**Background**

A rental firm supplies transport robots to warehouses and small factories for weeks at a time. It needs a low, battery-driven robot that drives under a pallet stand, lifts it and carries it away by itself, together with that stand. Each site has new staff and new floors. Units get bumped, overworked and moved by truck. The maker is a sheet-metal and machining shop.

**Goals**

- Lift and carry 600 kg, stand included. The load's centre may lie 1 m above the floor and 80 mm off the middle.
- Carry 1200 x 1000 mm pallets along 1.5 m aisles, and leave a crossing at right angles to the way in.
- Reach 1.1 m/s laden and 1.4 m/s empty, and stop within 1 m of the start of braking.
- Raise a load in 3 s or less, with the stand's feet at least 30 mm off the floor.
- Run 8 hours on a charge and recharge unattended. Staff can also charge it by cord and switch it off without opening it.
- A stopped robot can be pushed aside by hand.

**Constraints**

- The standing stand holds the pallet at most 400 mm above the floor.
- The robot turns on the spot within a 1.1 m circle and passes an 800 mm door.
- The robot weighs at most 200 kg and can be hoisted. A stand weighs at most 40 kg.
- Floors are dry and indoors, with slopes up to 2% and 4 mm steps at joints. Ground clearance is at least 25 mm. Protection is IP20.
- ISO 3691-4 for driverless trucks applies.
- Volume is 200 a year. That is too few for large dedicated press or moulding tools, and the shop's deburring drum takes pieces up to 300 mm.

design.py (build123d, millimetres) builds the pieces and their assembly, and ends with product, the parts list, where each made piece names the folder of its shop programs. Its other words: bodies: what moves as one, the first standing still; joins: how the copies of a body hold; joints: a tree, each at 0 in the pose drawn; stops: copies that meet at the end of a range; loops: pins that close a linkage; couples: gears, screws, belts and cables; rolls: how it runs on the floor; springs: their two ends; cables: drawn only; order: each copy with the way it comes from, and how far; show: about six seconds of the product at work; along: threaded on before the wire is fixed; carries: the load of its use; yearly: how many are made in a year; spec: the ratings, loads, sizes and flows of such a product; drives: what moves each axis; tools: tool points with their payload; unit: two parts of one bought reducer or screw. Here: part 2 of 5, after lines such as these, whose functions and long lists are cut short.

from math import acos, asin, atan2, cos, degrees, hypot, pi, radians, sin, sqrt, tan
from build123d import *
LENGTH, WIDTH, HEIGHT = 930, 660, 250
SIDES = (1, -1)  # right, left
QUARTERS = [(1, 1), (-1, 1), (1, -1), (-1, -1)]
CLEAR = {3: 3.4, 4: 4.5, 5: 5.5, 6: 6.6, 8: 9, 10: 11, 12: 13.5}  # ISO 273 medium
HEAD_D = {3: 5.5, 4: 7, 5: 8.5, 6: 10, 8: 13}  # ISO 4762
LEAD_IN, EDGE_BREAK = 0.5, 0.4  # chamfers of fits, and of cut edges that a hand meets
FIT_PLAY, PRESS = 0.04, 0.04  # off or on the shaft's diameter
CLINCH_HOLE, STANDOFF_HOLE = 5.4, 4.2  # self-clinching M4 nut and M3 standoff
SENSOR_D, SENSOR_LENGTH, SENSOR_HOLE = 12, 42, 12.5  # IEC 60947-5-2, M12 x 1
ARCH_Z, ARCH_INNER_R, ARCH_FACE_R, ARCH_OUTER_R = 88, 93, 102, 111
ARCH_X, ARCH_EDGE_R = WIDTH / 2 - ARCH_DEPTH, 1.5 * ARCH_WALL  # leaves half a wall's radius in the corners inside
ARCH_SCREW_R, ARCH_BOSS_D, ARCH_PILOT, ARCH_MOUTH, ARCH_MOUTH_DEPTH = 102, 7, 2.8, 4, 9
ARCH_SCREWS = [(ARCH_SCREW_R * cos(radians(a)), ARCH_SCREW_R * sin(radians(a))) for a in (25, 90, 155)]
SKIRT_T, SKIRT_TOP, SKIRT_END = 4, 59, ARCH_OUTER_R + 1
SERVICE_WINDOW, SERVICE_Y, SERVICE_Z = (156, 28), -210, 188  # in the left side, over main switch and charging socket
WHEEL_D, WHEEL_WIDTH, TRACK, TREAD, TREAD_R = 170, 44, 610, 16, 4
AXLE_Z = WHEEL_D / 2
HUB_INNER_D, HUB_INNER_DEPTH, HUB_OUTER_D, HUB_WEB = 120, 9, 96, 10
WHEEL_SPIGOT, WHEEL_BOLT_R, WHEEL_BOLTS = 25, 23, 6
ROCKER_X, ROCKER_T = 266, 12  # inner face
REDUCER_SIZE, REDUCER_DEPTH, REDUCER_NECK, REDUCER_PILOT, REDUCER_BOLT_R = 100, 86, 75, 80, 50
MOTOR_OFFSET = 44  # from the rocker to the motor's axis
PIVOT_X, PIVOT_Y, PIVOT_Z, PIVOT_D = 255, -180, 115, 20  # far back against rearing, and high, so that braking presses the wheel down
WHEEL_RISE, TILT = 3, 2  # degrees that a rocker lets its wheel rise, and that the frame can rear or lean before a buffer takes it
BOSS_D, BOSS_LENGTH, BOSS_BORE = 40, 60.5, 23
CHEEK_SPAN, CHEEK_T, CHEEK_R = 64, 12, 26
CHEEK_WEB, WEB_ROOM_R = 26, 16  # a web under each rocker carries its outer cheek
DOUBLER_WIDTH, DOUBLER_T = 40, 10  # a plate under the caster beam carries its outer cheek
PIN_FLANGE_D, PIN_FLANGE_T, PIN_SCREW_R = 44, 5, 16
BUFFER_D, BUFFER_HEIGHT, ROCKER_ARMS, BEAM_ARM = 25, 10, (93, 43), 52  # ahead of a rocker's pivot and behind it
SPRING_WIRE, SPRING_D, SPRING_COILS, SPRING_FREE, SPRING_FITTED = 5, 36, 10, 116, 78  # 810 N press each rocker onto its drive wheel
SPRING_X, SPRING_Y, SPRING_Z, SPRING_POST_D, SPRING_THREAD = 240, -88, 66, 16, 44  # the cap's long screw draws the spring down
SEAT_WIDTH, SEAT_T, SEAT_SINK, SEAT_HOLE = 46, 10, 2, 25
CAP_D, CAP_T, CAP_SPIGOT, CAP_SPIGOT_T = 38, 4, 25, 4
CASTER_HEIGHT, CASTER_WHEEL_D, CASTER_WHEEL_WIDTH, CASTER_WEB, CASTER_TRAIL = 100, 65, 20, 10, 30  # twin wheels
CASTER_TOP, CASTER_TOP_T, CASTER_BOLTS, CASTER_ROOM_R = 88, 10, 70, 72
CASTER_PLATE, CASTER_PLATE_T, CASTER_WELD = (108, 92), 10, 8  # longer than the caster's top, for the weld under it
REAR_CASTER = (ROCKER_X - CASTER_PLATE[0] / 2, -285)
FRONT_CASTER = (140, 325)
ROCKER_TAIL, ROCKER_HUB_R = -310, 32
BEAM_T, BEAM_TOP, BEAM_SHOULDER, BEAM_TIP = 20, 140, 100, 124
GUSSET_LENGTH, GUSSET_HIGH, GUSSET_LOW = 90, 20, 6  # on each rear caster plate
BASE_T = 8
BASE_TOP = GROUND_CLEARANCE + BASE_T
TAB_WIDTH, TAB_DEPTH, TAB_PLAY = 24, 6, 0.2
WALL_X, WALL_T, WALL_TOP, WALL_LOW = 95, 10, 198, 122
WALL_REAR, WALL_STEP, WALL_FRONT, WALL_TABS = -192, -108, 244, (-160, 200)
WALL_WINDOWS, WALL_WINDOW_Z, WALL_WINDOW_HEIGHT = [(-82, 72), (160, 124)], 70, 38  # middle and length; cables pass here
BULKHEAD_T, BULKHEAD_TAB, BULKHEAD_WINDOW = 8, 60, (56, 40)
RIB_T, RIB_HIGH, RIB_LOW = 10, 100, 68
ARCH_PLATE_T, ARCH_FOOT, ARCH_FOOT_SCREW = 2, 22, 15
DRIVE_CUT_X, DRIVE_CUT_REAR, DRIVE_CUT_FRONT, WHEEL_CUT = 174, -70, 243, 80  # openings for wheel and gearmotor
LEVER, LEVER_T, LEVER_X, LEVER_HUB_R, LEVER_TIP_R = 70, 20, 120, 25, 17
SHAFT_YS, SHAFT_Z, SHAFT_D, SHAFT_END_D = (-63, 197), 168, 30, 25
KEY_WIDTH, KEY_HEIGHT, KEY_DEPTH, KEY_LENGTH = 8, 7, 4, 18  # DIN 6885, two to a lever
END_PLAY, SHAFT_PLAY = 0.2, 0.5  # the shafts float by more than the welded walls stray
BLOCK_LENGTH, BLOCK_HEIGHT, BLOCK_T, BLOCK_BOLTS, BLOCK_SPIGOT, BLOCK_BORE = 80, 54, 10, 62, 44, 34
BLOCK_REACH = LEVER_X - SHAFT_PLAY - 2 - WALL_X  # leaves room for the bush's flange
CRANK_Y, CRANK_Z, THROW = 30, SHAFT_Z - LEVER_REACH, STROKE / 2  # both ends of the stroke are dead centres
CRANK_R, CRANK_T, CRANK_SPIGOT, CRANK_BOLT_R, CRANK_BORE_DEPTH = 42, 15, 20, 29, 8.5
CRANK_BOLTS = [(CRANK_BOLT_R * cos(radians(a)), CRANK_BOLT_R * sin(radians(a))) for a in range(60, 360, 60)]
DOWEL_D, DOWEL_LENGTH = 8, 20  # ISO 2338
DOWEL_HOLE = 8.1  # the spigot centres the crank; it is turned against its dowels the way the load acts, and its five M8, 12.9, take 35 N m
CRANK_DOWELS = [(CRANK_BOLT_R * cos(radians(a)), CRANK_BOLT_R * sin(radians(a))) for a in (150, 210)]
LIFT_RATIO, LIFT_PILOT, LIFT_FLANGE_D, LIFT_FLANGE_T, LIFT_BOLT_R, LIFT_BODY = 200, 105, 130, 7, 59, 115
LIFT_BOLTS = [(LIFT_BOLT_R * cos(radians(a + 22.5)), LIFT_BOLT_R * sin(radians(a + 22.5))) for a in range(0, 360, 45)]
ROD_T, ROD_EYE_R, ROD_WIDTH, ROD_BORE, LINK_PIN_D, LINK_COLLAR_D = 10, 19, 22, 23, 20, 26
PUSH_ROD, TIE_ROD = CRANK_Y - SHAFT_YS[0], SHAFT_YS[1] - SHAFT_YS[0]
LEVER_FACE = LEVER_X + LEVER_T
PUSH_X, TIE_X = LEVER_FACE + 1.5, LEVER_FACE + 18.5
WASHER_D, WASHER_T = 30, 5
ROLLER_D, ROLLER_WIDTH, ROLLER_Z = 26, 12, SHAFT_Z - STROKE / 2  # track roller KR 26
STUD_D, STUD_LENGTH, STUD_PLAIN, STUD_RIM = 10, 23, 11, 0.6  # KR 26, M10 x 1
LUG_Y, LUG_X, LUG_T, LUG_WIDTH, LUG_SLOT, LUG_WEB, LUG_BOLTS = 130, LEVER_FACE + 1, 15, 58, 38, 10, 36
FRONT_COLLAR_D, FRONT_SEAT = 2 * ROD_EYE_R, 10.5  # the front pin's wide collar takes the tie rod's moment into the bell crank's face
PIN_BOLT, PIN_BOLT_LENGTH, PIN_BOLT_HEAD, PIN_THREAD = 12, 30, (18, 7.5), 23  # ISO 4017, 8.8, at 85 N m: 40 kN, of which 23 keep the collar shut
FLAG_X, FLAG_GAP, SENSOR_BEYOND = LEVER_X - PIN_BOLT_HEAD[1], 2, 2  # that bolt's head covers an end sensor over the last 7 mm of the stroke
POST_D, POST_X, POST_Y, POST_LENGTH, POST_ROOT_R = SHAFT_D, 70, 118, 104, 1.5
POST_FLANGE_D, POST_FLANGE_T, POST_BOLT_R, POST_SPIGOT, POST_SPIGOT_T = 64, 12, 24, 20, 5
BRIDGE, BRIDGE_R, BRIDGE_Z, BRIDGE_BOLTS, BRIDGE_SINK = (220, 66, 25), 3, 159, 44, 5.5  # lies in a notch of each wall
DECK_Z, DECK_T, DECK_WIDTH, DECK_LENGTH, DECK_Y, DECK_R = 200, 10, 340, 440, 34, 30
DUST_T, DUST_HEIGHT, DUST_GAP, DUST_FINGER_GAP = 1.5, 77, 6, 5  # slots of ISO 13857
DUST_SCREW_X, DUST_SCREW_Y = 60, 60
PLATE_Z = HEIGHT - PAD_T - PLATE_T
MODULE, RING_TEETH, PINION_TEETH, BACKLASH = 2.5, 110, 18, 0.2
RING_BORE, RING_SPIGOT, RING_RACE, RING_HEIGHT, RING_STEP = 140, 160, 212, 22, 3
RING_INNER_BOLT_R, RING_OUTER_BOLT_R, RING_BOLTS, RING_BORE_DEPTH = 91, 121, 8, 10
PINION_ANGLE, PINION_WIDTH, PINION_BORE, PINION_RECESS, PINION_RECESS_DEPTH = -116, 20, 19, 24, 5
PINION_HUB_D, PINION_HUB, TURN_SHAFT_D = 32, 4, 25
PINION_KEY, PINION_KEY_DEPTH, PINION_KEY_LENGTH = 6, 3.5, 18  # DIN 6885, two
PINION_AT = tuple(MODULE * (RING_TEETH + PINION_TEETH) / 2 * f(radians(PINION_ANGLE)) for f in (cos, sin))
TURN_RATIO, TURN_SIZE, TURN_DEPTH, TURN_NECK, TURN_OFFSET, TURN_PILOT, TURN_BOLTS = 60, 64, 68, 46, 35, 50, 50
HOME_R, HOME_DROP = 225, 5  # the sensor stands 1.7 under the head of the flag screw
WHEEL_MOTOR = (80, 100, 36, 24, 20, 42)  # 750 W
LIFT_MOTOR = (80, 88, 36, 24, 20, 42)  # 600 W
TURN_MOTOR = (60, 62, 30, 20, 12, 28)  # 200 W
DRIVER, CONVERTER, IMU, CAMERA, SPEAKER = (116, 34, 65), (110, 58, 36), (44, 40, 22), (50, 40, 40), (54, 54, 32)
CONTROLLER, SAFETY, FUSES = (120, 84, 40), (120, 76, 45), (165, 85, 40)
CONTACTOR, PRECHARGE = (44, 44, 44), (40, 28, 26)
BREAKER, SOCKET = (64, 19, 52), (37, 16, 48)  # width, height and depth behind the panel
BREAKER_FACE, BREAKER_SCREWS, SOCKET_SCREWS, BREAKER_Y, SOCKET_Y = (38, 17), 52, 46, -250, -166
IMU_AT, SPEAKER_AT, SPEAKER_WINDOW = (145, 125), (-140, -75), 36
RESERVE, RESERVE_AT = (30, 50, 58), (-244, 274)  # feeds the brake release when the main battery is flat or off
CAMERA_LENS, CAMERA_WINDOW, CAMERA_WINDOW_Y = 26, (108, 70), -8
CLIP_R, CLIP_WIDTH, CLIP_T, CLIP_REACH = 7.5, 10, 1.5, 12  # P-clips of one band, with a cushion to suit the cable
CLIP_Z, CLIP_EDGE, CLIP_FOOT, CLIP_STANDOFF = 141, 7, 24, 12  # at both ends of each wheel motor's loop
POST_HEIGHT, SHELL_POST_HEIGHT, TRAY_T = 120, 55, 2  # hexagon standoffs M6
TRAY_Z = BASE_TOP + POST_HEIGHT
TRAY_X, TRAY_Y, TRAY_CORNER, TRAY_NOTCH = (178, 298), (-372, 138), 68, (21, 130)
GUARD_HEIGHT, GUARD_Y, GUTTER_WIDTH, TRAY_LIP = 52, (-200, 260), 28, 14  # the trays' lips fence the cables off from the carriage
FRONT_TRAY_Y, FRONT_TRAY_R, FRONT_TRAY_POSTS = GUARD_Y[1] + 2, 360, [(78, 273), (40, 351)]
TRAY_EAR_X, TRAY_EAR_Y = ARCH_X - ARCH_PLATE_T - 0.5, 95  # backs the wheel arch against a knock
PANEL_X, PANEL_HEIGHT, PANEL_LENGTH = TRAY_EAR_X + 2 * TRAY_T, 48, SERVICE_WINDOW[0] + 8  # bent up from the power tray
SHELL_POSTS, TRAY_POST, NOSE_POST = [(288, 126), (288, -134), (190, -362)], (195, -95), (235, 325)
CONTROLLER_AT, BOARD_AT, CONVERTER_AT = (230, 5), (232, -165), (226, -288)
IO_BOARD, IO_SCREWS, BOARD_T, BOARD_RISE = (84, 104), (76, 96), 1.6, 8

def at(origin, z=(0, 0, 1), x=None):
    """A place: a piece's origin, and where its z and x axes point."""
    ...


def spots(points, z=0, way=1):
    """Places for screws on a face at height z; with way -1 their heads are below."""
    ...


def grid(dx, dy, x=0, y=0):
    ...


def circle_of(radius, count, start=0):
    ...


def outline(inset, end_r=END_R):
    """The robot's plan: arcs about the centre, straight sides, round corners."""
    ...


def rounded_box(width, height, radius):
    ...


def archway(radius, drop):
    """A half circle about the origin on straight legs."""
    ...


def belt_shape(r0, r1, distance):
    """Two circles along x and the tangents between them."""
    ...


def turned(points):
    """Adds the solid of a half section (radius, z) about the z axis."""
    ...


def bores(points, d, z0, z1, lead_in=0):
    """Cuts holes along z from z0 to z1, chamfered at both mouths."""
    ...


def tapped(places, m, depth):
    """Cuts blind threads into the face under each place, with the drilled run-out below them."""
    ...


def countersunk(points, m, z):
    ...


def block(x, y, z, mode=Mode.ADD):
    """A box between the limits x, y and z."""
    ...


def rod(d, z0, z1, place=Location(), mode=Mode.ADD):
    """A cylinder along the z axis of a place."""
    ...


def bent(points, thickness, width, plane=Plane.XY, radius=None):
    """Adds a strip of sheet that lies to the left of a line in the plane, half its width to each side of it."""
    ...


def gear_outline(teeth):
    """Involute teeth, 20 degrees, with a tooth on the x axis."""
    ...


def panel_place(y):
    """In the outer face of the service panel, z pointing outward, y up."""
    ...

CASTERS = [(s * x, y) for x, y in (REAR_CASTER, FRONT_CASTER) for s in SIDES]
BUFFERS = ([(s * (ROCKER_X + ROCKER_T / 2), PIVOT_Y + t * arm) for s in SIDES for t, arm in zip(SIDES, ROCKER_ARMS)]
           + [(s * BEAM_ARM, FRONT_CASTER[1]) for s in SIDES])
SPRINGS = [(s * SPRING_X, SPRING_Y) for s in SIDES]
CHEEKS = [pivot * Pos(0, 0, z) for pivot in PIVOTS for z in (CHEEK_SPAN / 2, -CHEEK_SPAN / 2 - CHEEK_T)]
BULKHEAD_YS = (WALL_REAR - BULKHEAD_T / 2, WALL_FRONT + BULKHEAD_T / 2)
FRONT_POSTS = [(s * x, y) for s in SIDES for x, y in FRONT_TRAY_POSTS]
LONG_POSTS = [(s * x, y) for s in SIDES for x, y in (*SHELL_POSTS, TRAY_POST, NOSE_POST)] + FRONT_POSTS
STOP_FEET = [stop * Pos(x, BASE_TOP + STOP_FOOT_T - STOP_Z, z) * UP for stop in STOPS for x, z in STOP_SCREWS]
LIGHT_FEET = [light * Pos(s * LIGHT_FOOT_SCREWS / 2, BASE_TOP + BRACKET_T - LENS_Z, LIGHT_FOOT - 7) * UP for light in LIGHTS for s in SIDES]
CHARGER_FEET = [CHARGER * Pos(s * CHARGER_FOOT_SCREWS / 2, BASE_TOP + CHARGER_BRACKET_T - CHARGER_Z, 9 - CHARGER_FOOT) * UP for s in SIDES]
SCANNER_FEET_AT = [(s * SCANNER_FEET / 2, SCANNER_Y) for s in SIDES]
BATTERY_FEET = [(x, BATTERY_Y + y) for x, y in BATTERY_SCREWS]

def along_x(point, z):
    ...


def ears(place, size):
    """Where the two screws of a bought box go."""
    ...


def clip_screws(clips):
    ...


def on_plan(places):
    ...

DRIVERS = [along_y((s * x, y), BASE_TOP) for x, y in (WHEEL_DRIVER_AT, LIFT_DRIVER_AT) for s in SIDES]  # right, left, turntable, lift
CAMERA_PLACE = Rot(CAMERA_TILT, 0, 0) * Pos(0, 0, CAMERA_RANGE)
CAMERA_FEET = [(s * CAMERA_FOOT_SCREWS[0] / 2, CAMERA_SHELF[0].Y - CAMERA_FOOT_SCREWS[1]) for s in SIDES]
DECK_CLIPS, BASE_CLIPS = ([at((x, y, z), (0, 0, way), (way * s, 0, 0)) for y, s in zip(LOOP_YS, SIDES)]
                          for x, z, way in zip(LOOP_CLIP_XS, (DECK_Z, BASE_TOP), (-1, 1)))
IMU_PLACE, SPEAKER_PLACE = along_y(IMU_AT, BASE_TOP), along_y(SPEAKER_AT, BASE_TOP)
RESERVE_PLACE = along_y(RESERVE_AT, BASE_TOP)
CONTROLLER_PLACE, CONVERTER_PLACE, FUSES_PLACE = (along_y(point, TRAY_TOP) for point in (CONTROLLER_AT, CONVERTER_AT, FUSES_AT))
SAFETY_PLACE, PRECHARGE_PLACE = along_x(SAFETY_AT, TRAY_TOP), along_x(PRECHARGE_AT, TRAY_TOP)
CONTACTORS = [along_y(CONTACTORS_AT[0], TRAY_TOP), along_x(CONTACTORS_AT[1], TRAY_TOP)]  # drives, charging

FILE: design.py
BOARD_PLACE = along_x(BOARD_AT, TRAY_Z + BOARD_RISE)
FLOOR_EARS = [ear for place, size in [*((d, DRIVER) for d in DRIVERS), (IMU_PLACE, IMU), (SPEAKER_PLACE, SPEAKER),
                                     (RESERVE_PLACE, RESERVE)] for ear in ears(place, size)]
CAMERA_EARS = ears(CAMERA_PLACE, CAMERA)
SIGNAL_EARS = ears(CONTROLLER_PLACE, CONTROLLER) + ears(CONVERTER_PLACE, CONVERTER)
POWER_EARS = ears(FUSES_PLACE, FUSES) + [ear for place in CONTACTORS for ear in ears(place, CONTACTOR)]
FRONT_EARS = ears(SAFETY_PLACE, SAFETY) + ears(PRECHARGE_PLACE, PRECHARGE)
PANEL_SCREWS = [panel_place(y + s * span / 2) for y, span in ((BREAKER_Y, BREAKER_SCREWS), (SOCKET_Y, SOCKET_SCREWS)) for s in SIDES]
BOARD_POSTS = grid(*IO_SCREWS, *BOARD_AT)
ARCH_FEET = [(sx * (ARCH_X - ARCH_FOOT_SCREW), sy * ARCH_SCREW_R) for sx in SIDES for sy in SIDES]
BASE_THREADS = {4: on_plan(FLOOR_EARS + STOP_FEET + LIGHT_FEET + clip_screws(BASE_CLIPS)) + ARCH_FEET + CAMERA_FEET,
                6: LONG_POSTS + BUFFERS + BATTERY_FEET + SCANNER_FEET_AT + on_plan(CHARGER_FEET)}
SENSOR_YS = [SHAFT_YS[1] + s * (THROW + SENSOR_BEYOND) for s in SIDES]  # down, up
WALL_THREADS = {6: [(CRANK_Y + y, CRANK_Z + z) for y, z in LIFT_BOLTS],
                8: [(y + s * BLOCK_BOLTS / 2, SHAFT_Z) for y in SHAFT_YS for s in SIDES]}
BRIDGE_SCREWS = grid(2 * WALL_X + WALL_T, BRIDGE_BOLTS)
BRIDGE_THREADS, BRIDGE_THREAD = [at((POST_Y + s * BRIDGE_BOLTS / 2, BRIDGE_Z, WALL_T / 2), (0, 1, 0)) for s in SIDES], 12  # in a wall's frame
LUG_SCREWS = [(sx * (LUG_X + LUG_T / 2), sy * LUG_Y + s * LUG_BOLTS / 2) for sx, sy in QUARTERS for s in SIDES]
POSTS, POST_BOLTS = [(s * POST_X, POST_Y) for s in SIDES], circle_of(POST_BOLT_R, 4, 45)
POST_SCREWS = [(x + dx, y + dy) for x, y in POSTS for dx, dy in POST_BOLTS]
TURN_SCREWS = grid(TURN_BOLTS, TURN_BOLTS, *PINION_AT)
DUST_SCREWS = ([at((DECK_WIDTH / 2, s * DUST_SCREW_Y, 0), (1, 0, 0)) for s in SIDES]
               + [at((DUST_SCREW_X, s * DECK_LENGTH / 2, 0), (0, s, 0)) for s in SIDES])  # of one cover, about the deck's middle
DUST_PLACES = [Pos(0, DECK_Y, DECK_Z + DECK_T / 2) * Rot(0, 0, a) for a in (0, 180)]


# ================================================================ welded frame
def tab(x, z, width=TAB_WIDTH):
    """Adds to a sketch a tab that enters the base plate."""
    with Locations((x, z)):
        Rectangle(width, TAB_DEPTH, align=(Align.CENTER, Align.MAX))


def make_base_plate():
    with BuildPart() as base:
        with BuildSketch():
            add(outline(SKIRT_T))
            with Locations(*CASTERS):
                Circle(CASTER_ROOM_R, mode=Mode.SUBTRACT)
            for s in SIDES:
                for x0, x1, y0, y1 in ((DRIVE_CUT_X, WIDTH, DRIVE_CUT_REAR, -DRIVE_CUT_REAR), (DRIVE_CUT_X, ROCKER_X + 4, 0, DRIVE_CUT_FRONT),
                                       (ROCKER_X + ROCKER_T + 1, WIDTH, -WHEEL_CUT, WHEEL_CUT), (ARCH_X, WIDTH, -SKIRT_END, SKIRT_END)):
                    with Locations((s * (x0 + x1) / 2, (y0 + y1) / 2)):
                        if x0 == ARCH_X:
                            Rectangle(x1 - x0, y1 - y0, mode=Mode.SUBTRACT)
                        else:
                            RectangleRounded(x1 - x0, y1 - y0, 6, mode=Mode.SUBTRACT)
            with Locations(*((s * (WALL_X + WALL_T / 2), y) for s in SIDES for y in WALL_TABS)):
                Rectangle(WALL_T + TAB_PLAY, TAB_WIDTH + TAB_PLAY, mode=Mode.SUBTRACT)
            with Locations(*((0, y) for y in BULKHEAD_YS)):
                Rectangle(BULKHEAD_TAB + TAB_PLAY, BULKHEAD_T + TAB_PLAY, mode=Mode.SUBTRACT)
            for k, point in enumerate(on_plan([cheek * Pos(0, 0, CHEEK_T / 2) for cheek in CHEEKS])):
                with Locations(point):
                    Rectangle(CHEEK_T + TAB_PLAY, TAB_WIDTH + TAB_PLAY, rotation=90 * (k >= 4), mode=Mode.SUBTRACT)
            with Locations(*SPRINGS):
                Circle((SPRING_POST_D + TAB_PLAY) / 2, mode=Mode.SUBTRACT)
            with Locations((0, CAMERA_WINDOW_Y)):
                RectangleRounded(*CAMERA_WINDOW, 8, mode=Mode.SUBTRACT)
            with Locations(SPEAKER_AT):
                Circle(SPEAKER_WINDOW / 2, mode=Mode.SUBTRACT)
        extrude(amount=BASE_T)
        for m, points in BASE_THREADS.items():
            bores(points, m, 0, BASE_T)
    return base.part


def make_lift_wall():
    """Drawn in the robot's y and z."""
    with BuildPart() as wall:
        with BuildSketch() as side:
            Polygon((WALL_REAR, BASE_TOP), (WALL_FRONT, BASE_TOP), (WALL_FRONT, WALL_TOP), (WALL_STEP, WALL_TOP), (WALL_STEP, WALL_LOW),
                    (WALL_REAR, WALL_LOW), align=None)
            fillet([v for v in side.vertices() if v.Y > BASE_TOP + 1 and v.X > WALL_REAR + 1], 6)
            for y in WALL_TABS:
                tab(y, BASE_TOP)
            for y, length in WALL_WINDOWS:
                with Locations((y, WALL_WINDOW_Z)):
                    RectangleRounded(length, WALL_WINDOW_HEIGHT, 12, mode=Mode.SUBTRACT)
            with Locations((POST_Y, BRIDGE_Z)):
                Rectangle(BRIDGE[1] + TAB_PLAY, WALL_TOP, align=(Align.CENTER, Align.MIN), mode=Mode.SUBTRACT)
        extrude(amount=WALL_T)
        bores([(CRANK_Y, CRANK_Z)], LIFT_PILOT, 0, WALL_T, LEAD_IN)
        bores([(y, SHAFT_Z) for y in SHAFT_YS], BLOCK_SPIGOT, 0, WALL_T, LEAD_IN)
        tapped(BRIDGE_THREADS, 5, BRIDGE_THREAD)
        bores([(y, CRANK_Z) for y in SENSOR_YS], SENSOR_HOLE, 0, WALL_T)
        for m, points in WALL_THREADS.items():
            bores(points, m, 0, WALL_T)
    return wall.part


def make_bulkhead():
    height = WALL_LOW - BASE_TOP
    with BuildPart() as bulkhead:
        with BuildSketch():
            Rectangle(2 * (WALL_X + WALL_T), height, align=(Align.CENTER, Align.MIN))
            tab(0, 0, BULKHEAD_TAB)
            with Locations(*((s * WALL_X / 2, height / 2) for s in SIDES)):
                RectangleRounded(*BULKHEAD_WINDOW, 12, mode=Mode.SUBTRACT)
        extrude(amount=BULKHEAD_T)
    return bulkhead.part


PIN_SCREWS = [(s * PIN_SCREW_R, 0) for s in SIDES]


def pivot_cheek(pivot_z):
    drop = pivot_z - BASE_TOP
    with BuildPart() as cheek:
        with BuildSketch():
            add(archway(CHEEK_R, drop))
            tab(0, -drop)
        extrude(amount=CHEEK_T)
        bores([(0, 0)], PIVOT_D, 0, CHEEK_T, LEAD_IN)
        bores(PIN_SCREWS, 5, 0, CHEEK_T)
    return cheek.part


def make_cheek():
    return pivot_cheek(PIVOT_Z)


def make_beam_cheek():
    return pivot_cheek(AXLE_Z)


def gusset(length, high=RIB_HIGH - BASE_TOP, low=RIB_LOW - BASE_TOP):
    with BuildPart() as rib:
        with BuildSketch():
            Polygon((0, 0), (length, 0), (length, low), (0, high), align=None)
        extrude(amount=RIB_T)
    return rib.part


def make_rib():
    return gusset(PIVOT_X - CHEEK_SPAN / 2 - CHEEK_T - WALL_X - WALL_T, WALL_LOW - BASE_TOP, RIB_HIGH - BASE_TOP)


def make_cheek_web():
    return gusset(CHEEK_SPAN, CHEEK_WEB, CHEEK_WEB)


def make_cheek_doubler():
    """Lies on the base plate between the beam's cheeks: 6 mm fillets along its sides, 10 mm fillets to the cheeks."""
    with BuildPart() as doubler:
        with BuildSketch():
            Rectangle(DOUBLER_WIDTH, CHEEK_SPAN)
        extrude(amount=DOUBLER_T)
    return doubler.part


def make_spine():
    return gusset(FRONT_CASTER[1] - CHEEK_SPAN / 2 - CHEEK_T - WALL_FRONT - BULKHEAD_T)


SPRING_POST_HEIGHT = SPRING_Z + SPRING_FITTED - CAP_SPIGOT_T - BASE_TOP
SPRING_POST_TOP = spots([(0, 0)], SPRING_POST_HEIGHT)


def make_spring_post():
    """Origin in the base plate's top face; the cap seats on its end."""
    with BuildPart() as post:
        rod(SPRING_POST_D, -TAB_DEPTH, SPRING_POST_HEIGHT)
        tapped(SPRING_POST_TOP, 8, SPRING_THREAD)
    return post.part


ARCH_PLATE_RS, ARCH_SCREW_HOLE = (ARCH_INNER_R + 1, ARCH_OUTER_R - 1), 4
ARCH_PLATE_LINE = [(ARCH_OUTER_R, 0), (BASE_TOP - ARCH_Z, 0), (BASE_TOP - ARCH_Z, -ARCH_FOOT)]


def make_arch_plate():
    """The back of a wheel arch, about the same centre, on two feet."""
    floor = BASE_TOP - ARCH_Z
    with BuildPart() as plate:
        bent(ARCH_PLATE_LINE, ARCH_PLATE_T, 2 * ARCH_OUTER_R, Plane.YZ)
        with BuildSketch():
            add(archway(ARCH_PLATE_RS[1], ARCH_Z))
            add(archway(ARCH_PLATE_RS[0], ARCH_Z), mode=Mode.SUBTRACT)
        extrude(amount=-ARCH_FOOT, mode=Mode.INTERSECT)
        bores(ARCH_SCREWS, ARCH_SCREW_HOLE, -ARCH_PLATE_T, 0)
        for s in SIDES:
            rod(CLEAR[4], 0, ARCH_PLATE_T, at((s * ARCH_SCREW_R, floor, -ARCH_FOOT_SCREW), (0, 1, 0)), Mode.SUBTRACT)
    return plate.part


# ================================================================ rockers and caster beam
REDUCER_BOLTS = circle_of(REDUCER_BOLT_R, 4, 45)
CASTER_SCREWS = grid(CASTER_BOLTS, CASTER_BOLTS)
WELD_PLAY = 0.3


def keel(arm, angle, pivot_z=AXLE_Z):
    """The corner of a lower edge that meets the buffer on that arm after so many degrees: along from its pivot, and up from the axle."""
    reach, depth = arm + BUFFER_D / 2, pivot_z - BASE_TOP - BUFFER_HEIGHT
    return reach + 4, pivot_z - AXLE_Z - depth * cos(radians(angle)) + reach * sin(radians(angle))


def make_rocker_plate():
    """About the wheel's axle, x forward."""
    half, shelf = REDUCER_SIZE / 2, CASTER_HEIGHT - CASTER_WELD - AXLE_Z
    (ahead, front), (behind, rear) = (keel(arm, angle, PIVOT_Z) for arm, angle in zip(ROCKER_ARMS, (TILT, WHEEL_RISE)))
    with BuildPart() as rocker:
        with BuildSketch() as side:
            Polygon((half + 2, -half), (half + 2, half), (ROCKER_TAIL, half), (ROCKER_TAIL, shelf), (REAR_CASTER[1] + 24, shelf),
                    (PIVOT_Y - behind, rear), (PIVOT_Y + ahead, front), (-half - 2, -half), align=None)
            with Locations((PIVOT_Y, PIVOT_Z - AXLE_Z)):
                Circle(ROCKER_HUB_R)
            with Locations((PIVOT_Y, BASE_TOP + CHEEK_WEB - RIB_T - AXLE_Z)):
                Circle(WEB_ROOM_R, mode=Mode.SUBTRACT)
            fillet([v for v in side.vertices() if v.Y < half + 1], 6)
            with Locations((PIVOT_Y, PIVOT_Z - AXLE_Z)):
                Circle((BOSS_D + WELD_PLAY) / 2, mode=Mode.SUBTRACT)
        extrude(amount=ROCKER_T)
        bores([(0, 0)], REDUCER_PILOT, 0, ROCKER_T, LEAD_IN)
        bores(REDUCER_BOLTS, CLEAR[8], 0, ROCKER_T)
    return rocker.part


def make_caster_gusset():
    return gusset(GUSSET_LENGTH, GUSSET_HIGH, GUSSET_LOW)


SEAT_RECESS = SPRING_D + 1


def make_spring_seat():
    """About the spring; its straight end, toward -y, is welded to the rocker."""
    with BuildPart() as seat:
        extrude(archway(SEAT_WIDTH / 2, ROCKER_X - SPRING_X), SEAT_T, dir=(0, 0, 1))
        bores([(0, 0)], SEAT_HOLE, 0, SEAT_T)
        bores([(0, 0)], SEAT_RECESS, SEAT_T - SEAT_SINK, SEAT_T)
    return seat.part


def make_rocker_spring():
    return make_ring(SPRING_D - 2 * SPRING_WIRE, SPRING_D, SPRING_FITTED)


def make_spring_cap():
    """Origin where the spring bears."""
    r, c = CAP_SPIGOT / 2, LEAD_IN
    with BuildPart() as cap:
        turned([(0, -CAP_SPIGOT_T), (r - c, -CAP_SPIGOT_T), (r, c - CAP_SPIGOT_T), (r, 0), (CAP_D / 2, 0), (CAP_D / 2, CAP_T), (0, CAP_T)])
        countersunk([(0, 0)], 8, CAP_T)
    return cap.part


def make_beam_web():
    """About its pivot. Each caster plate lies in a notch and is welded along its top and its inner edge, so that the web has no bare neck."""
    seat, root, tip = CASTER_HEIGHT + CASTER_PLATE_T - AXLE_Z, FRONT_CASTER[0] - CASTER_PLATE[0] / 2, FRONT_CASTER[0] + CASTER_TOP / 2
    right = [keel(BEAM_ARM, TILT), (root, CASTER_HEIGHT - 2 * CASTER_WELD - AXLE_Z), (root, seat), (tip, seat), (tip, BEAM_TIP - AXLE_Z),
             (BEAM_SHOULDER, BEAM_TOP - AXLE_Z)]
    with BuildPart() as beam:
        with BuildSketch() as side:
            Polygon(*right, *((-x, z) for x, z in right[::-1]), align=None)
            fillet([v for v in side.vertices() if round(v.Y) != seat], 4)
            Circle((BOSS_D + WELD_PLAY) / 2, mode=Mode.SUBTRACT)
        extrude(amount=BEAM_T)
    return beam.part


def make_pivot_boss():
    r, bore, half, c = BOSS_D / 2, BOSS_BORE / 2, BOSS_LENGTH / 2, LEAD_IN
    with BuildPart() as boss:
        turned([(bore + c, -half), (r - c, -half), (r, c - half), (r, half - c), (r - c, half), (bore + c, half), (bore, half - c), (bore, c - half)])
    return boss.part


def make_caster_plate():
    with BuildPart() as plate:
        with BuildSketch():
            RectangleRounded(*CASTER_PLATE, 5)
        extrude(amount=CASTER_PLATE_T)
        bores(CASTER_SCREWS, 8, 0, CASTER_PLATE_T)
    return plate.part


PIVOT_LENGTH = CHEEK_SPAN + 2 * CHEEK_T
PIVOT_PIN_SECTION = [(0, -PIVOT_LENGTH), ((PIVOT_D - FIT_PLAY) / 2 - 1, -PIVOT_LENGTH), ((PIVOT_D - FIT_PLAY) / 2, 1 - PIVOT_LENGTH),
                     ((PIVOT_D - FIT_PLAY) / 2, 0), (PIN_FLANGE_D / 2, 0), (PIN_FLANGE_D / 2, PIN_FLANGE_T - LEAD_IN),
                     (PIN_FLANGE_D / 2 - LEAD_IN, PIN_FLANGE_T), (0, PIN_FLANGE_T)]


def make_pivot_pin():
    with BuildPart() as pin:
        turned(PIVOT_PIN_SECTION)
        bores(PIN_SCREWS, CLEAR[5], 0, PIN_FLANGE_T)
    return pin.part


def make_ring(inner, outer, length, flange=0, flange_t=0):
    """A bush, washer, seal or bearing from z = 0 up; a flange lies below z = 0."""
    with BuildPart() as ring:
        rod(outer, 0, length)
        if flange:
            rod(flange, -flange_t, 0)
        bores([(0, 0)], inner, -flange_t, length)
    return ring.part


def make_shaft_seal(shaft, outer, width):
    """DIN 3760: a case, a web, and a sprung lip that is drawn into the shaft."""
    r, case = shaft / 2, outer / 2
    with BuildPart() as seal:
        turned([(case, 0), (case, width), (r + 1, width), (r + 0.6, width / 2), (r - 0.3, 1.5), (r + 0.6, 0.5), (r + 1.8, 0.5), (r + 2.2, width - 2),
                (case - 1.5, width - 2), (case - 1.5, 0)])
    return seal.part


def make_buffer():
    with BuildPart() as buffer:
        turned([(0, -BASE_T), (3, -BASE_T), (3, 0), (BUFFER_D / 2, 0), (BUFFER_D / 2, BUFFER_HEIGHT), (0, BUFFER_HEIGHT)])
    return buffer.part


def make_caster_top():
    """Origin on the floor under the swivel, like the fork's."""
    with BuildPart() as top:
        with BuildSketch(Plane.XY.offset(CASTER_HEIGHT)):
            RectangleRounded(CASTER_TOP, CASTER_TOP, 8)
        extrude(amount=-CASTER_TOP_T)
        turned([(0, 79), (28, 79), (28, 84), (24, 84), (24, 90), (0, 90)])
        bores(CASTER_SCREWS, CLEAR[8], CASTER_HEIGHT - CASTER_TOP_T, CASTER_HEIGHT)
    return top.part


CASTER_TWIN = (CASTER_WEB + CASTER_WHEEL_WIDTH) / 2 + 0.3  # from the web's middle to a wheel's


def make_caster_fork():
    """One web between the two wheels, which turn each by itself."""
    axle, reach = CASTER_WHEEL_D / 2, CASTER_TWIN + CASTER_WHEEL_WIDTH / 2
    with BuildPart() as fork:
        turned([(0, 70), (38, 70), (38, 87), (35, 89.9), (24.1, 89.9), (24.1, 84.1), (28.1, 84.1), (28.1, 78.9), (0, 78.9)])
        with BuildSketch(Plane.YZ):
            Polygon((-36, 70), (-CASTER_TRAIL - 13, axle), (-CASTER_TRAIL + 9, axle - 9), (26, 70), align=None)
            with Locations((-CASTER_TRAIL, axle)):
                Circle(14)
        extrude(amount=CASTER_WEB / 2, both=True)
        rod(12, -reach, reach, at((0, -CASTER_TRAIL, axle), (1, 0, 0)))
    return fork.part

def make_caster_wheel():
    with BuildPart() as wheel:
        Cylinder(CASTER_WHEEL_D / 2, CASTER_WHEEL_WIDTH)
        fillet(wheel.edges().filter_by(GeomType.CIRCLE), 4)
        Hole(6.03)
    return wheel.part


# ================================================================ gearmotors, bought
def servo_block(size, z0, z1):
    with BuildSketch(Plane.XY.offset(z0)) as square:
        Rectangle(size, size)
        chamfer(square.vertices(), size / 10)
    extrude(square.sketch, z1 - z0)


def make_motor_stator(motor):
    """Case and winding; origin in the flange's face, the motor lies toward +z."""
    size, stack, _, _, shaft, bearing = motor
    with BuildPart() as case:
        servo_block(size, 0, stack)
        with BuildSketch(Plane.XY.offset(10)):
            with GridLocations(size * 0.9, size * 0.9, 2, 2):
                Circle(size / 9)
        extrude(amount=stack - 10, mode=Mode.SUBTRACT)
        bores([(0, 0)], bearing, 0, stack)
        bores([(0, 0)], size * 0.6, 15, stack - 15)
    return case.part


def make_motor_rotor(motor, reach):
    """Shaft and magnets; its nose reaches into the reducer."""
    size, stack, brake, _, shaft, _ = motor
    with BuildPart() as rotor:
        rod(shaft - FIT_PLAY, -reach, stack + brake + 6)
        rod(size * 0.6 - 1.5, 17, stack - 17)
        rod(size * 0.6, stack + 4, stack + 8)  # brake disc
    return rotor.part


def motor_ports(motor):
    """Tips of the power and encoder plugs."""
    size, stack, brake, encoder, _, _ = motor
    return [at((0, size / 2 + 9, z), (0, 1, 0)) for z in (stack + brake / 2, stack + brake + encoder / 2)]


CLIP_FOOT_HOLES = [(CLIP_R + CLIP_FOOT - CLIP_EDGE, s * 11) for s in SIDES]
CLIP_SEAT = at((0, WHEEL_MOTOR[0] / 2, WHEEL_MOTOR[1] + WHEEL_MOTOR[2] / 2), (0, 1, 0))  # on a wheel's brake, under its power plug
BRAKE_THREADS = [CLIP_SEAT * spot for spot in spots(CLIP_FOOT_HOLES)]


def make_motor_brake(motor, bracket_threads=()):
    size, stack, brake, _, shaft, _ = motor
    with BuildPart() as housing:
        servo_block(size, stack, stack + brake)
        bores([(0, 0)], shaft + 2, stack, stack + brake)
        bores([(0, 0)], size * 0.6 + 2, stack, stack + 8.3)
        rod(14, -10, 0, motor_ports(motor)[0])
        if bracket_threads:
            tapped(bracket_threads, 4, 7)
    return housing.part


def make_motor_encoder(motor):
    size, stack, brake, encoder, shaft, _ = motor
    with BuildPart() as cap:
        servo_block(size - 10, stack + brake, stack + brake + encoder)
        bores([(0, 0)], shaft + 6, stack + brake, stack + brake + 7.2)  # the sensor faces the shaft's magnet across 1.2
        rod(11, -15, 0, motor_ports(motor)[1])
    return cap.part


def angle_housing(size, depth, neck, offset, flange, pilot, pilot_height, bearing):
    """Adds a right-angle reducer's housing: origin in its mounting face, the motor toward +x."""
    servo_block(size, -depth, 0)
    block((0, neck), (-flange / 2, flange / 2), (-offset - flange / 2, -offset + flange / 2))
    rod(pilot - FIT_PLAY, 0, pilot_height)
    bores([(0, 0)], bearing, 3 - depth, pilot_height)
    bores([(0, 0)], size - 12, -offset - flange / 5, -offset + flange / 4 + 2)
    rod(flange / 2, 0, neck, at((0, 0, -offset), (1, 0, 0)), Mode.SUBTRACT)


WHEEL_FLANGE = (TRACK - WHEEL_WIDTH) / 2 + HUB_INNER_DEPTH - ROCKER_X


def make_wheel_reducer():
    with BuildPart() as housing:
        angle_housing(REDUCER_SIZE, REDUCER_DEPTH, REDUCER_NECK, MOTOR_OFFSET, WHEEL_MOTOR[0], REDUCER_PILOT, ROCKER_T - 1, 68)
        tapped(spots(REDUCER_BOLTS), 8, 15)
    return housing.part


def make_wheel_output():
    crown = WHEEL_MOTOR[4] / 2 + 1 - MOTOR_OFFSET
    with BuildPart() as output:
        rod(40 - FIT_PLAY, 4 - REDUCER_DEPTH, WHEEL_FLANGE)
        rod(78, crown, crown + 7)
        rod(64, WHEEL_FLANGE - 14, WHEEL_FLANGE)
        rod(WHEEL_SPIGOT - FIT_PLAY, WHEEL_FLANGE, WHEEL_FLANGE + 6)
        tapped(spots(circle_of(WHEEL_BOLT_R, WHEEL_BOLTS), WHEEL_FLANGE), 8, 11.5)
    return output.part


def make_turn_reducer():
    with BuildPart() as housing:
        angle_housing(TURN_SIZE, TURN_DEPTH, TURN_NECK, TURN_OFFSET, TURN_MOTOR[0], TURN_PILOT, DECK_T - 2, 42)
        tapped(spots(grid(TURN_BOLTS, TURN_BOLTS)), 5, 12)
    return housing.part


PINION_Z = DECK_T + RING_STEP
PINION_SEAT, PINION_SHAFT_END = PINION_Z - PINION_HUB, PINION_Z + PINION_WIDTH - PINION_RECESS_DEPTH - END_PLAY
PINION_KEY_FLOOR, PINION_KEY_Z = PINION_BORE / 2 - PINION_KEY_DEPTH, PINION_SEAT + 0.5


def make_turn_output():
    crown = TURN_MOTOR[4] / 2 + 1 - TURN_OFFSET
    with BuildPart() as output:
        rod(TURN_SHAFT_D - FIT_PLAY, 4 - TURN_DEPTH, PINION_SEAT)
        rod(48, crown, crown + 5)
        rod(PINION_BORE - FIT_PLAY / 2, PINION_SEAT, PINION_SHAFT_END)
        for s in SIDES:
            block((s * PINION_KEY_FLOOR, s * PINION_BORE), (-PINION_KEY / 2, PINION_KEY / 2), (PINION_KEY_Z, PINION_SHAFT_END), Mode.SUBTRACT)
        tapped(spots([(0, 0)], PINION_SHAFT_END), 6, 16)
    return output.part


LIFT_FACE = LEVER_FACE - CRANK_T - WALL_X - WALL_T
LIFT_BEARING, LIFT_BEARING_SPAN = (60, 85, 17), 60  # two tapered roller bearings 32912, back to back, 75 kN static each
LIFT_SEAL = (70, 90, 10)


def make_lift_reducer():
    """Origin where its flange bears on the wall."""
    with BuildPart() as housing:
        turned([(22, -LIFT_BODY), (LIFT_PILOT / 2 - 1, -LIFT_BODY), (LIFT_PILOT / 2 - 1, -WALL_T - 1), ((LIFT_PILOT - FIT_PLAY) / 2, -WALL_T),
                ((LIFT_PILOT - FIT_PLAY) / 2, 0), (LIFT_FLANGE_D / 2, 0), (LIFT_FLANGE_D / 2, LIFT_FLANGE_T), (49, LIFT_FLANGE_T), (49, 11),
                (LIFT_SEAL[1] / 2, 11), (LIFT_SEAL[1] / 2, 1), (LIFT_BEARING[1] / 2, 1), (LIFT_BEARING[1] / 2, -LIFT_BEARING_SPAN),
                (40, -LIFT_BEARING_SPAN), (40, 8 - LIFT_BODY), (22, 8 - LIFT_BODY)])
        bores(LIFT_BOLTS, CLEAR[6], 0, LIFT_FLANGE_T)
    return housing.part


def make_lift_output():
    with BuildPart() as output:
        rod(LIFT_BEARING[0] - FIT_PLAY, -75, LIFT_FACE)
        rod(LIFT_SEAL[0], 0.5, LIFT_FACE)
        rod(80, 12, LIFT_FACE)
        bores([(0, 0)], LIFT_MOTOR[4] + 1, -75, -60)  # the sun gear's room
        rod(CRANK_SPIGOT - FIT_PLAY, LIFT_FACE, LIFT_FACE + 6)
        tapped(spots(CRANK_BOLTS, LIFT_FACE), 8, 15.5)
        bores(CRANK_DOWELS, DOWEL_D, LIFT_FACE - DOWEL_LENGTH / 2, LIFT_FACE)
    return output.part


# ================================================================ lift linkage
BLOCK_SCREWS = [(s * BLOCK_BOLTS / 2, 0) for s in SIDES]


def make_bearing_block():
    """Origin where its flange bears on the wall's inner face."""
    r = (BLOCK_SPIGOT - FIT_PLAY) / 2
    with BuildPart() as housing:
        with BuildSketch():
            RectangleRounded(BLOCK_LENGTH, BLOCK_HEIGHT, 8)
        extrude(amount=-BLOCK_T)
        turned([(0, 0), (r, 0), (r, BLOCK_REACH - LEAD_IN), (r - LEAD_IN, BLOCK_REACH), (0, BLOCK_REACH)])
        bores([(0, 0)], BLOCK_BORE, -BLOCK_T, BLOCK_REACH, LEAD_IN)
        bores(BLOCK_SCREWS, CLEAR[8], -BLOCK_T, 0)
    return housing.part


SHAFT_HALF = LEVER_FACE - LEAD_IN
KEY_START = SHAFT_HALF - KEY_LENGTH
SHAFT_SECTION = [((SHAFT_D - FIT_PLAY) / 2, LEVER_X - LEAD_IN), ((SHAFT_D - FIT_PLAY) / 2 - LEAD_IN, LEVER_X), ((SHAFT_END_D - FIT_PLAY / 2) / 2, LEVER_X),
                 ((SHAFT_END_D - FIT_PLAY / 2) / 2, SHAFT_HALF - LEAD_IN), ((SHAFT_END_D - FIT_PLAY / 2) / 2 - LEAD_IN, SHAFT_HALF), (0, SHAFT_HALF)]
END_THREAD = 14


def key_shape(width, length):
    """A key with one round end, which lies at the origin."""
    with BuildSketch() as shape:
        add(archway(width / 2, length - width / 2).rotate(Axis.Z, 180).moved(Pos(0, width / 2)))
    return shape.sketch


def key_seat(end, face):
    """On the floor of one of a cross shaft's four keyways."""
    return at((face * (SHAFT_END_D / 2 - KEY_DEPTH), 0, end * KEY_START), (face, 0, 0), (0, end * face, 0))


def make_cross_shaft():
    with BuildPart() as shaft:
        turned([*((r, -z) for r, z in SHAFT_SECTION[::-1]), *SHAFT_SECTION])
        for s in SIDES:
            for face in SIDES:
                extrude(key_seat(s, face) * key_shape(KEY_WIDTH, KEY_LENGTH + 1), KEY_HEIGHT, dir=(face, 0, 0), mode=Mode.SUBTRACT)
            tapped(spots([(0, 0)], s * SHAFT_HALF, s), 6, END_THREAD)
    return shaft.part


def make_key(width, height, length):
    with BuildPart() as key:
        extrude(key_shape(width, length), height, dir=(0, 0, 1))
    return key.part


def make_pinion_key():
    with BuildPart() as key:
        block((PINION_KEY_FLOOR, PINION_KEY_FLOOR + PINION_KEY), (-PINION_KEY / 2, PINION_KEY / 2), (PINION_KEY_Z, PINION_KEY_Z + PINION_KEY_LENGTH))
    return key.part


KEYWAY_TO = SHAFT_END_D / 2 + 3.3
PINION_KEYWAY_TO = PINION_BORE / 2 + 2.8


def lever(arm_r=0, seat=0):
    """About the cross shaft: the roller lies along x; the arm for the rods, with a pin's seat of that depth, along y."""
    with BuildPart() as part:
        with BuildSketch() as side:
            add(belt_shape(LEVER_HUB_R, LEVER_TIP_R, LEVER))
            if arm_r:
                add(belt_shape(LEVER_HUB_R, arm_r, LEVER).rotate(Axis.Z, 90))
                fillet(side.vertices().sort_by_distance((LEVER_HUB_R, LEVER_HUB_R))[0], 12)
        extrude(amount=LEVER_T, dir=(0, 0, 1))
        bores([(0, 0)], SHAFT_END_D, 0, LEVER_T, LEAD_IN)
        block((-KEYWAY_TO, KEYWAY_TO), (-KEY_WIDTH / 2, KEY_WIDTH / 2), (0, LEVER_T), Mode.SUBTRACT)
        bores([(LEVER, 0)], STUD_D, 0, LEVER_T)  # plain for the stud's shank, threaded below it
        if seat == LEVER_T:
            bores([(0, LEVER)], LINK_PIN_D, 0, LEVER_T, LEAD_IN)
        elif seat:
            with Locations((0, LEVER, LEVER_T)):
                CounterSinkHole(LINK_PIN_D / 2, LINK_PIN_D / 2 + LEAD_IN, seat, counter_sink_angle=90)
                Hole(CLEAR[PIN_BOLT] / 2)
    return part.part


def make_lever():
    return lever()


def make_bell_crank():
    return lever(LEVER_TIP_R, LEVER_T)


def make_front_bell_crank():
    return lever(FRONT_COLLAR_D / 2, FRONT_SEAT)


def link(length):
    with BuildPart() as part:
        with BuildSketch() as side:
            Rectangle(length, ROD_WIDTH, align=(Align.MIN, Align.CENTER))
            with Locations((0, 0), (length, 0)):
                Circle(ROD_EYE_R)
            fillet([v for v in side.vertices() if abs(abs(v.Y) - ROD_WIDTH / 2) < 1e-6], 15)
        extrude(amount=ROD_T)
        bores([(0, 0), (length, 0)], ROD_BORE, 0, ROD_T, LEAD_IN)
    return part.part


def make_push_rod():
    return link(PUSH_ROD)


def make_tie_rod():
    return link(TIE_ROD)


ROD_PLAY = 0.3
PUSH_END, TIE_END = (x + ROD_T + ROD_PLAY - LEVER_FACE for x in (PUSH_X, TIE_X))
PUSH_START, TIE_START = (x - ROD_PLAY - LEVER_FACE for x in (PUSH_X, TIE_X))
LINK_PINS = {"rear": (LEVER_T, LINK_COLLAR_D, PUSH_START, 0),  # depth of the seat, the collar's diameter and length, depth of the bolt's thread
             "front": (FRONT_SEAT, FRONT_COLLAR_D, TIE_START, PIN_THREAD)}


def journal_section(collar, end, collar_d=LINK_COLLAR_D):
    """A collar from z = 0 up, and the journal for the rods."""
    free = (LINK_PIN_D - FIT_PLAY) / 2
    return [(collar_d / 2, 0), (collar_d / 2, collar), (free, collar), (free, end - LEAD_IN), (free - LEAD_IN, end), (0, end)]


def seat_section(seat):
    """What lies below z = 0, and is pressed into a seat of that depth."""
    tight, foot = (LINK_PIN_D + PRESS) / 2, LEAD_IN - seat
    return [(0, foot), (tight - LEAD_IN, foot), (tight, foot + LEAD_IN), (tight, 0)]


def link_pin(seat, collar_d, collar, thread):
    with BuildPart() as pin:
        turned(seat_section(seat) + journal_section(collar, TIE_END, collar_d))
        if thread:
            tapped(spots([(0, 0)], LEAD_IN - seat, -1), PIN_BOLT, thread)
        tapped(spots([(0, 0)], TIE_END), 6, END_THREAD)
    return pin.part


def make_rear_pin():
    return link_pin(*LINK_PINS["rear"])


def make_front_pin():
    return link_pin(*LINK_PINS["front"])


def make_crank():
    """In one piece with the pin that carries the whole load."""
    with BuildPart(mode=Mode.PRIVATE) as pin:
        turned([(0, 0), *journal_section(PUSH_START, PUSH_END)])
    with BuildPart() as crank:
        extrude(belt_shape(CRANK_R, ROD_EYE_R, THROW), CRANK_T, dir=(0, 0, 1))
        bores([(0, 0)], CRANK_SPIGOT, 0, CRANK_T, LEAD_IN)
        bores(CRANK_DOWELS, DOWEL_HOLE, 0, CRANK_T, LEAD_IN)
        with Locations(*spots(CRANK_BOLTS, CRANK_T)):
            CounterBoreHole(CLEAR[8] / 2, 7, CRANK_BORE_DEPTH)
        with Locations((THROW, 0, CRANK_T)):
            add(pin.part)
        tapped(spots([(THROW, 0)], CRANK_T + PUSH_END), 6, END_THREAD)
    return crank.part


SPACER_BORE, SPACER_LENGTH = LINK_PIN_D + 0.2, TIE_START - PUSH_END


def make_rod_spacer():
    return make_ring(SPACER_BORE, LINK_COLLAR_D, SPACER_LENGTH)


def make_end_washer():
    with BuildPart() as washer:
        rod(WASHER_D, 0, WASHER_T)
        countersunk([(0, 0)], 6, WASHER_T)
    return washer.part


def socket(across_flats, depth, z):
    """Cuts a hexagon socket down from z."""
    with BuildSketch(Plane.XY.offset(z)) as hexagon:
        RegularPolygon(across_flats / 2, 6, major_radius=False)
    extrude(hexagon.sketch, -depth, mode=Mode.SUBTRACT)


def make_dowel():
    with BuildPart() as dowel:
        rod(DOWEL_D, 0, DOWEL_LENGTH)
    return dowel.part


def make_roller_stud():
    rim, head = STUD_RIM - 0.05, ROLLER_WIDTH + 2 * STUD_RIM
    with BuildPart() as stud:
        turned([(0, -STUD_LENGTH), (STUD_D / 2, -STUD_LENGTH), (STUD_D / 2, 0), (8.5, 0), (8.5, rim), (7, rim), (7, head - rim), (8.5, head - rim), (8.5, head), (0, head)])
        socket(5, 5, head)
    return stud.part


def make_sensor():
    """Inductive sensor M12 x 1; its face is at the origin."""
    with BuildPart() as sensor:
        turned([(0, 0), (SENSOR_D / 2, 0), (SENSOR_D / 2, 36), (4.5, 36), (4.5, SENSOR_LENGTH), (0, SENSOR_LENGTH)])
    return sensor.part


# ================================================================ carriage and turntable
BRIDGE_BORES = [(x, 0) for x, _ in POSTS]


def make_guide_bridge():
    """Holds both posts' bushes, so that nothing has to be aligned."""
    with BuildPart() as bridge:
        extrude(rounded_box(*BRIDGE[:2], BRIDGE_R), BRIDGE[2])
        bores(BRIDGE_BORES, BLOCK_BORE, 0, BRIDGE[2], LEAD_IN)
        with Locations(*spots(BRIDGE_SCREWS, BRIDGE[2])):
            CounterBoreHole(CLEAR[5] / 2, (HEAD_D[5] + 1.5) / 2, BRIDGE_SINK)
    return bridge.part


POST_R, POST_SPIGOT_R = (POST_D - FIT_PLAY) / 2, (POST_SPIGOT - FIT_PLAY) / 2
POST_SECTION = [(0, -POST_LENGTH), (POST_R - 1, -POST_LENGTH), (POST_R, 1 - POST_LENGTH), (POST_R, -POST_FLANGE_T), (POST_FLANGE_D / 2, -POST_FLANGE_T),
                (POST_FLANGE_D / 2, 0), (POST_SPIGOT_R, 0), (POST_SPIGOT_R, POST_SPIGOT_T - LEAD_IN), (POST_SPIGOT_R - LEAD_IN, POST_SPIGOT_T),
                (0, POST_SPIGOT_T)]


def make_guide_post():
    """Origin where its flange bears on the deck."""
    with BuildPart() as post:
        turned(POST_SECTION)
        fillet(post.edges().filter_by(GeomType.CIRCLE).filter_by_position(Axis.Z, -POST_FLANGE_T, -POST_FLANGE_T).sort_by(SortBy.RADIUS)[0], POST_ROOT_R)
        bores(POST_BOLTS, 8, -POST_FLANGE_T, 0)
    return post.part


LUG_TOP, LUG_THREAD, LUG_PLAY = DECK_Z - ROLLER_Z, 13, 0.1
LUG_THREADS = [at((s * LUG_BOLTS / 2, LUG_TOP, LUG_T / 2), (0, 1, 0)) for s in SIDES]


def make_lug():
    """About the middle of its slot."""
    with BuildPart() as lug:
        with BuildSketch() as side:
            with Locations((0, LUG_TOP)):
                Rectangle(LUG_WIDTH, LUG_TOP + ROLLER_D / 2 + LUG_WEB, align=(Align.CENTER, Align.MAX))
            fillet(side.vertices().group_by(Axis.Y)[0], 18)
            SlotOverall(LUG_SLOT, ROLLER_D + LUG_PLAY, mode=Mode.SUBTRACT)
        extrude(amount=LUG_T)
        tapped(LUG_THREADS, 8, LUG_THREAD)
    return lug.part


RING_SCREWS = circle_of(RING_INNER_BOLT_R, RING_BOLTS, 22.5)
PLATE_SCREWS = circle_of(RING_OUTER_BOLT_R, RING_BOLTS, 22.5)
DUST_THREADS = [Pos(0, 0, -DECK_Z) * place * screw for place in DUST_PLACES for screw in DUST_SCREWS]
DUST_THREAD = 9
DECK_CLIP_SCREWS = on_plan(clip_screws(DECK_CLIPS))


def make_deck():
    with BuildPart() as deck:
        extrude(Pos(0, DECK_Y) * rounded_box(DECK_WIDTH, DECK_LENGTH, DECK_R), DECK_T)
        bores([(0, 0)], RING_SPIGOT, 0, DECK_T, LEAD_IN)
        bores([PINION_AT], TURN_PILOT, 0, DECK_T, LEAD_IN)
        bores(RING_SCREWS, 8, 0, DECK_T)
        bores(DECK_CLIP_SCREWS, 4, 0, DECK_T)
        bores([(0, HOME_R)], SENSOR_HOLE, 0, DECK_T)
        bores(LUG_SCREWS, CLEAR[8], 0, DECK_T)
        bores(POSTS, POST_SPIGOT, 0, DECK_T, LEAD_IN)
        countersunk(POST_SCREWS, 8, DECK_T)
        countersunk(TURN_SCREWS, 5, DECK_T)
        tapped(DUST_THREADS, 4, DUST_THREAD)
    return deck.part


DUST_LINE = [(x, s * DECK_LENGTH / 2) for x, s in ((0.5, 1), (DECK_WIDTH / 2, 1), (DECK_WIDTH / 2, -1), (0.5, -1))]
DUST_PLANE = Plane.XY.offset(PLATE_Z - DUST_FINGER_GAP - DUST_HEIGHT / 2 - DECK_Z - DECK_T / 2)


def make_dust_cover():
    """Half of the skirt round the deck: it guards the gears above, and the gap below when the deck is up."""
    with BuildPart() as cover:
        bent(DUST_LINE, DUST_T, DUST_HEIGHT, DUST_PLANE, DECK_R)
        for place in DUST_SCREWS:
            rod(CLEAR[4] + 0.5, -1, DUST_T + 1, place, Mode.SUBTRACT)
    return cover.part


def race(play):
    """The line along which the slewing ring's two parts meet."""
    r, middle = RING_RACE / 2 + play, (RING_HEIGHT + RING_STEP) / 2
    return [(r, 0), (r, middle - 4), (r + 4, middle), (r, middle + 4)]


def make_slewing_ring():
    with BuildPart() as ring:
        spigot = (RING_SPIGOT - 2 * FIT_PLAY) / 2
        turned([(RING_BORE / 2, -4), (spigot, -4), (spigot, 0), *race(0), (RING_RACE / 2, RING_HEIGHT), (RING_BORE / 2, RING_HEIGHT)])
        with Locations(*spots(RING_SCREWS, RING_HEIGHT)):
            CounterBoreHole(CLEAR[8] / 2, 7, RING_BORE_DEPTH)
    return ring.part


def make_ring_gear():
    top = RING_HEIGHT + RING_STEP
    with BuildPart() as gear:
        extrude(Pos(0, 0, RING_STEP) * Rot(0, 0, PINION_ANGLE) * gear_outline(RING_TEETH), RING_HEIGHT, dir=(0, 0, 1))
        with BuildPart(mode=Mode.SUBTRACT):
            turned([(0, 0), *race(0.05), (RING_RACE / 2 + 0.05, top), (0, top)])
        tapped(spots(PLATE_SCREWS, top), 8, 16)
    return gear.part


def make_pinion():
    """Its hub lies below z = 0."""
    with BuildPart() as pinion:
        extrude(gear_outline(PINION_TEETH), PINION_WIDTH, dir=(0, 0, 1))
        rod(PINION_HUB_D, -PINION_HUB, 0)
        bores([(0, 0)], PINION_BORE, -PINION_HUB, PINION_WIDTH, LEAD_IN)
        bores([(0, 0)], PINION_RECESS, PINION_WIDTH - PINION_RECESS_DEPTH, PINION_WIDTH)
        block((-PINION_KEYWAY_TO, PINION_KEYWAY_TO), (-PINION_KEY / 2, PINION_KEY / 2), (-PINION_HUB, PINION_WIDTH), Mode.SUBTRACT)
    return pinion.part


# ================================================================ trays and brackets
TRAY_PLANE = Plane.XZ.offset(-(TRAY_Y[0] + GUARD_Y[1]) / 2)


def tray_line(side):
    """The lip along the inner edge, the floor and, on the left, the service panel."""
    outer = [(TRAY_EAR_X, 0)] if side > 0 else [(PANEL_X, 0), (PANEL_X, PANEL_HEIGHT)]
    return [(side * x, z) for x, z in [(TRAY_X[0], GUARD_HEIGHT), (TRAY_X[0], 0), *outer]][::side]


def tray(side, holes):
    """Drawn in the robot's x and y. Ahead of the floor, lip and gutter go on beside the wheel's motor."""
    (x0, x1), (y0, y1) = TRAY_X, TRAY_Y
    with BuildSketch() as plan:
        Polygon((x0, y0), (x1 - TRAY_CORNER, y0), (x1, y0 + TRAY_CORNER), (x1, y1), (x0 + GUTTER_WIDTH, y1), (x0 + GUTTER_WIDTH, GUARD_Y[1]),
                (x0, GUARD_Y[1]), align=None)
        with Locations((x1, 0)):
            Rectangle(TRAY_EAR_X - x1, 2 * TRAY_EAR_Y, align=(Align.MIN, Align.CENTER))
            RectangleRounded(2 * TRAY_NOTCH[0], TRAY_NOTCH[1], 8, mode=Mode.SUBTRACT)  # room for the wheel
        if side < 0:
            with Locations((x1, SERVICE_Y)):
                Rectangle(PANEL_X - x1, PANEL_LENGTH, align=(Align.MIN, Align.CENTER))
            mirror(about=Plane.YZ, mode=Mode.REPLACE)
    with BuildPart() as sheet:
        bent(tray_line(side), TRAY_T, GUARD_Y[1] - y0, TRAY_PLANE)
        extrude(plan.sketch, GUARD_HEIGHT, dir=(0, 0, 1), mode=Mode.INTERSECT)
        block((0, side * x1), (y0, GUARD_Y[0]), (TRAY_LIP, GUARD_HEIGHT), Mode.SUBTRACT)  # the battery's cables pass over it
        bores([(side * x, y) for x, y in (*SHELL_POSTS, TRAY_POST)], CLEAR[6], 0, TRAY_T)
        for d, points in holes:
            bores(points, d, 0, TRAY_T)
    return sheet.part


def make_signal_tray():
    return tray(1, [(CLINCH_HOLE, on_plan(SIGNAL_EARS)), (STANDOFF_HOLE, BOARD_POSTS)])


def make_power_tray():
    lower = Pos(0, 0, -TRAY_Z)
    with BuildPart() as sheet:
        add(tray(-1, [(CLINCH_HOLE, on_plan(POWER_EARS))]))
        for y, (width, height) in ((BREAKER_Y, BREAKER_FACE), (SOCKET_Y, SOCKET[:2])):
            extrude(lower * panel_place(y) * rounded_box(width + 0.6, height + 0.6, 1), -TRAY_T, mode=Mode.SUBTRACT)
        for screw in PANEL_SCREWS:
            rod(CLEAR[3], -TRAY_T, 0, lower * screw, Mode.SUBTRACT)
    return sheet.part


FRONT_TRAY_LINE = [(FRONT_TRAY_Y, GUARD_HEIGHT), (FRONT_TRAY_Y, 0), (FRONT_TRAY_R + 1, 0)]


def make_front_tray():
    with BuildPart() as sheet:
        bent(FRONT_TRAY_LINE, TRAY_T, 2 * (TRAY_X[0] + TRAY_T), Plane.YZ)
        rod(2 * FRONT_TRAY_R, 0, GUARD_HEIGHT, mode=Mode.INTERSECT)
        bores(FRONT_POSTS, CLEAR[6], 0, TRAY_T)
        bores(on_plan(FRONT_EARS), CLINCH_HOLE, 0, TRAY_T)
    return sheet.part
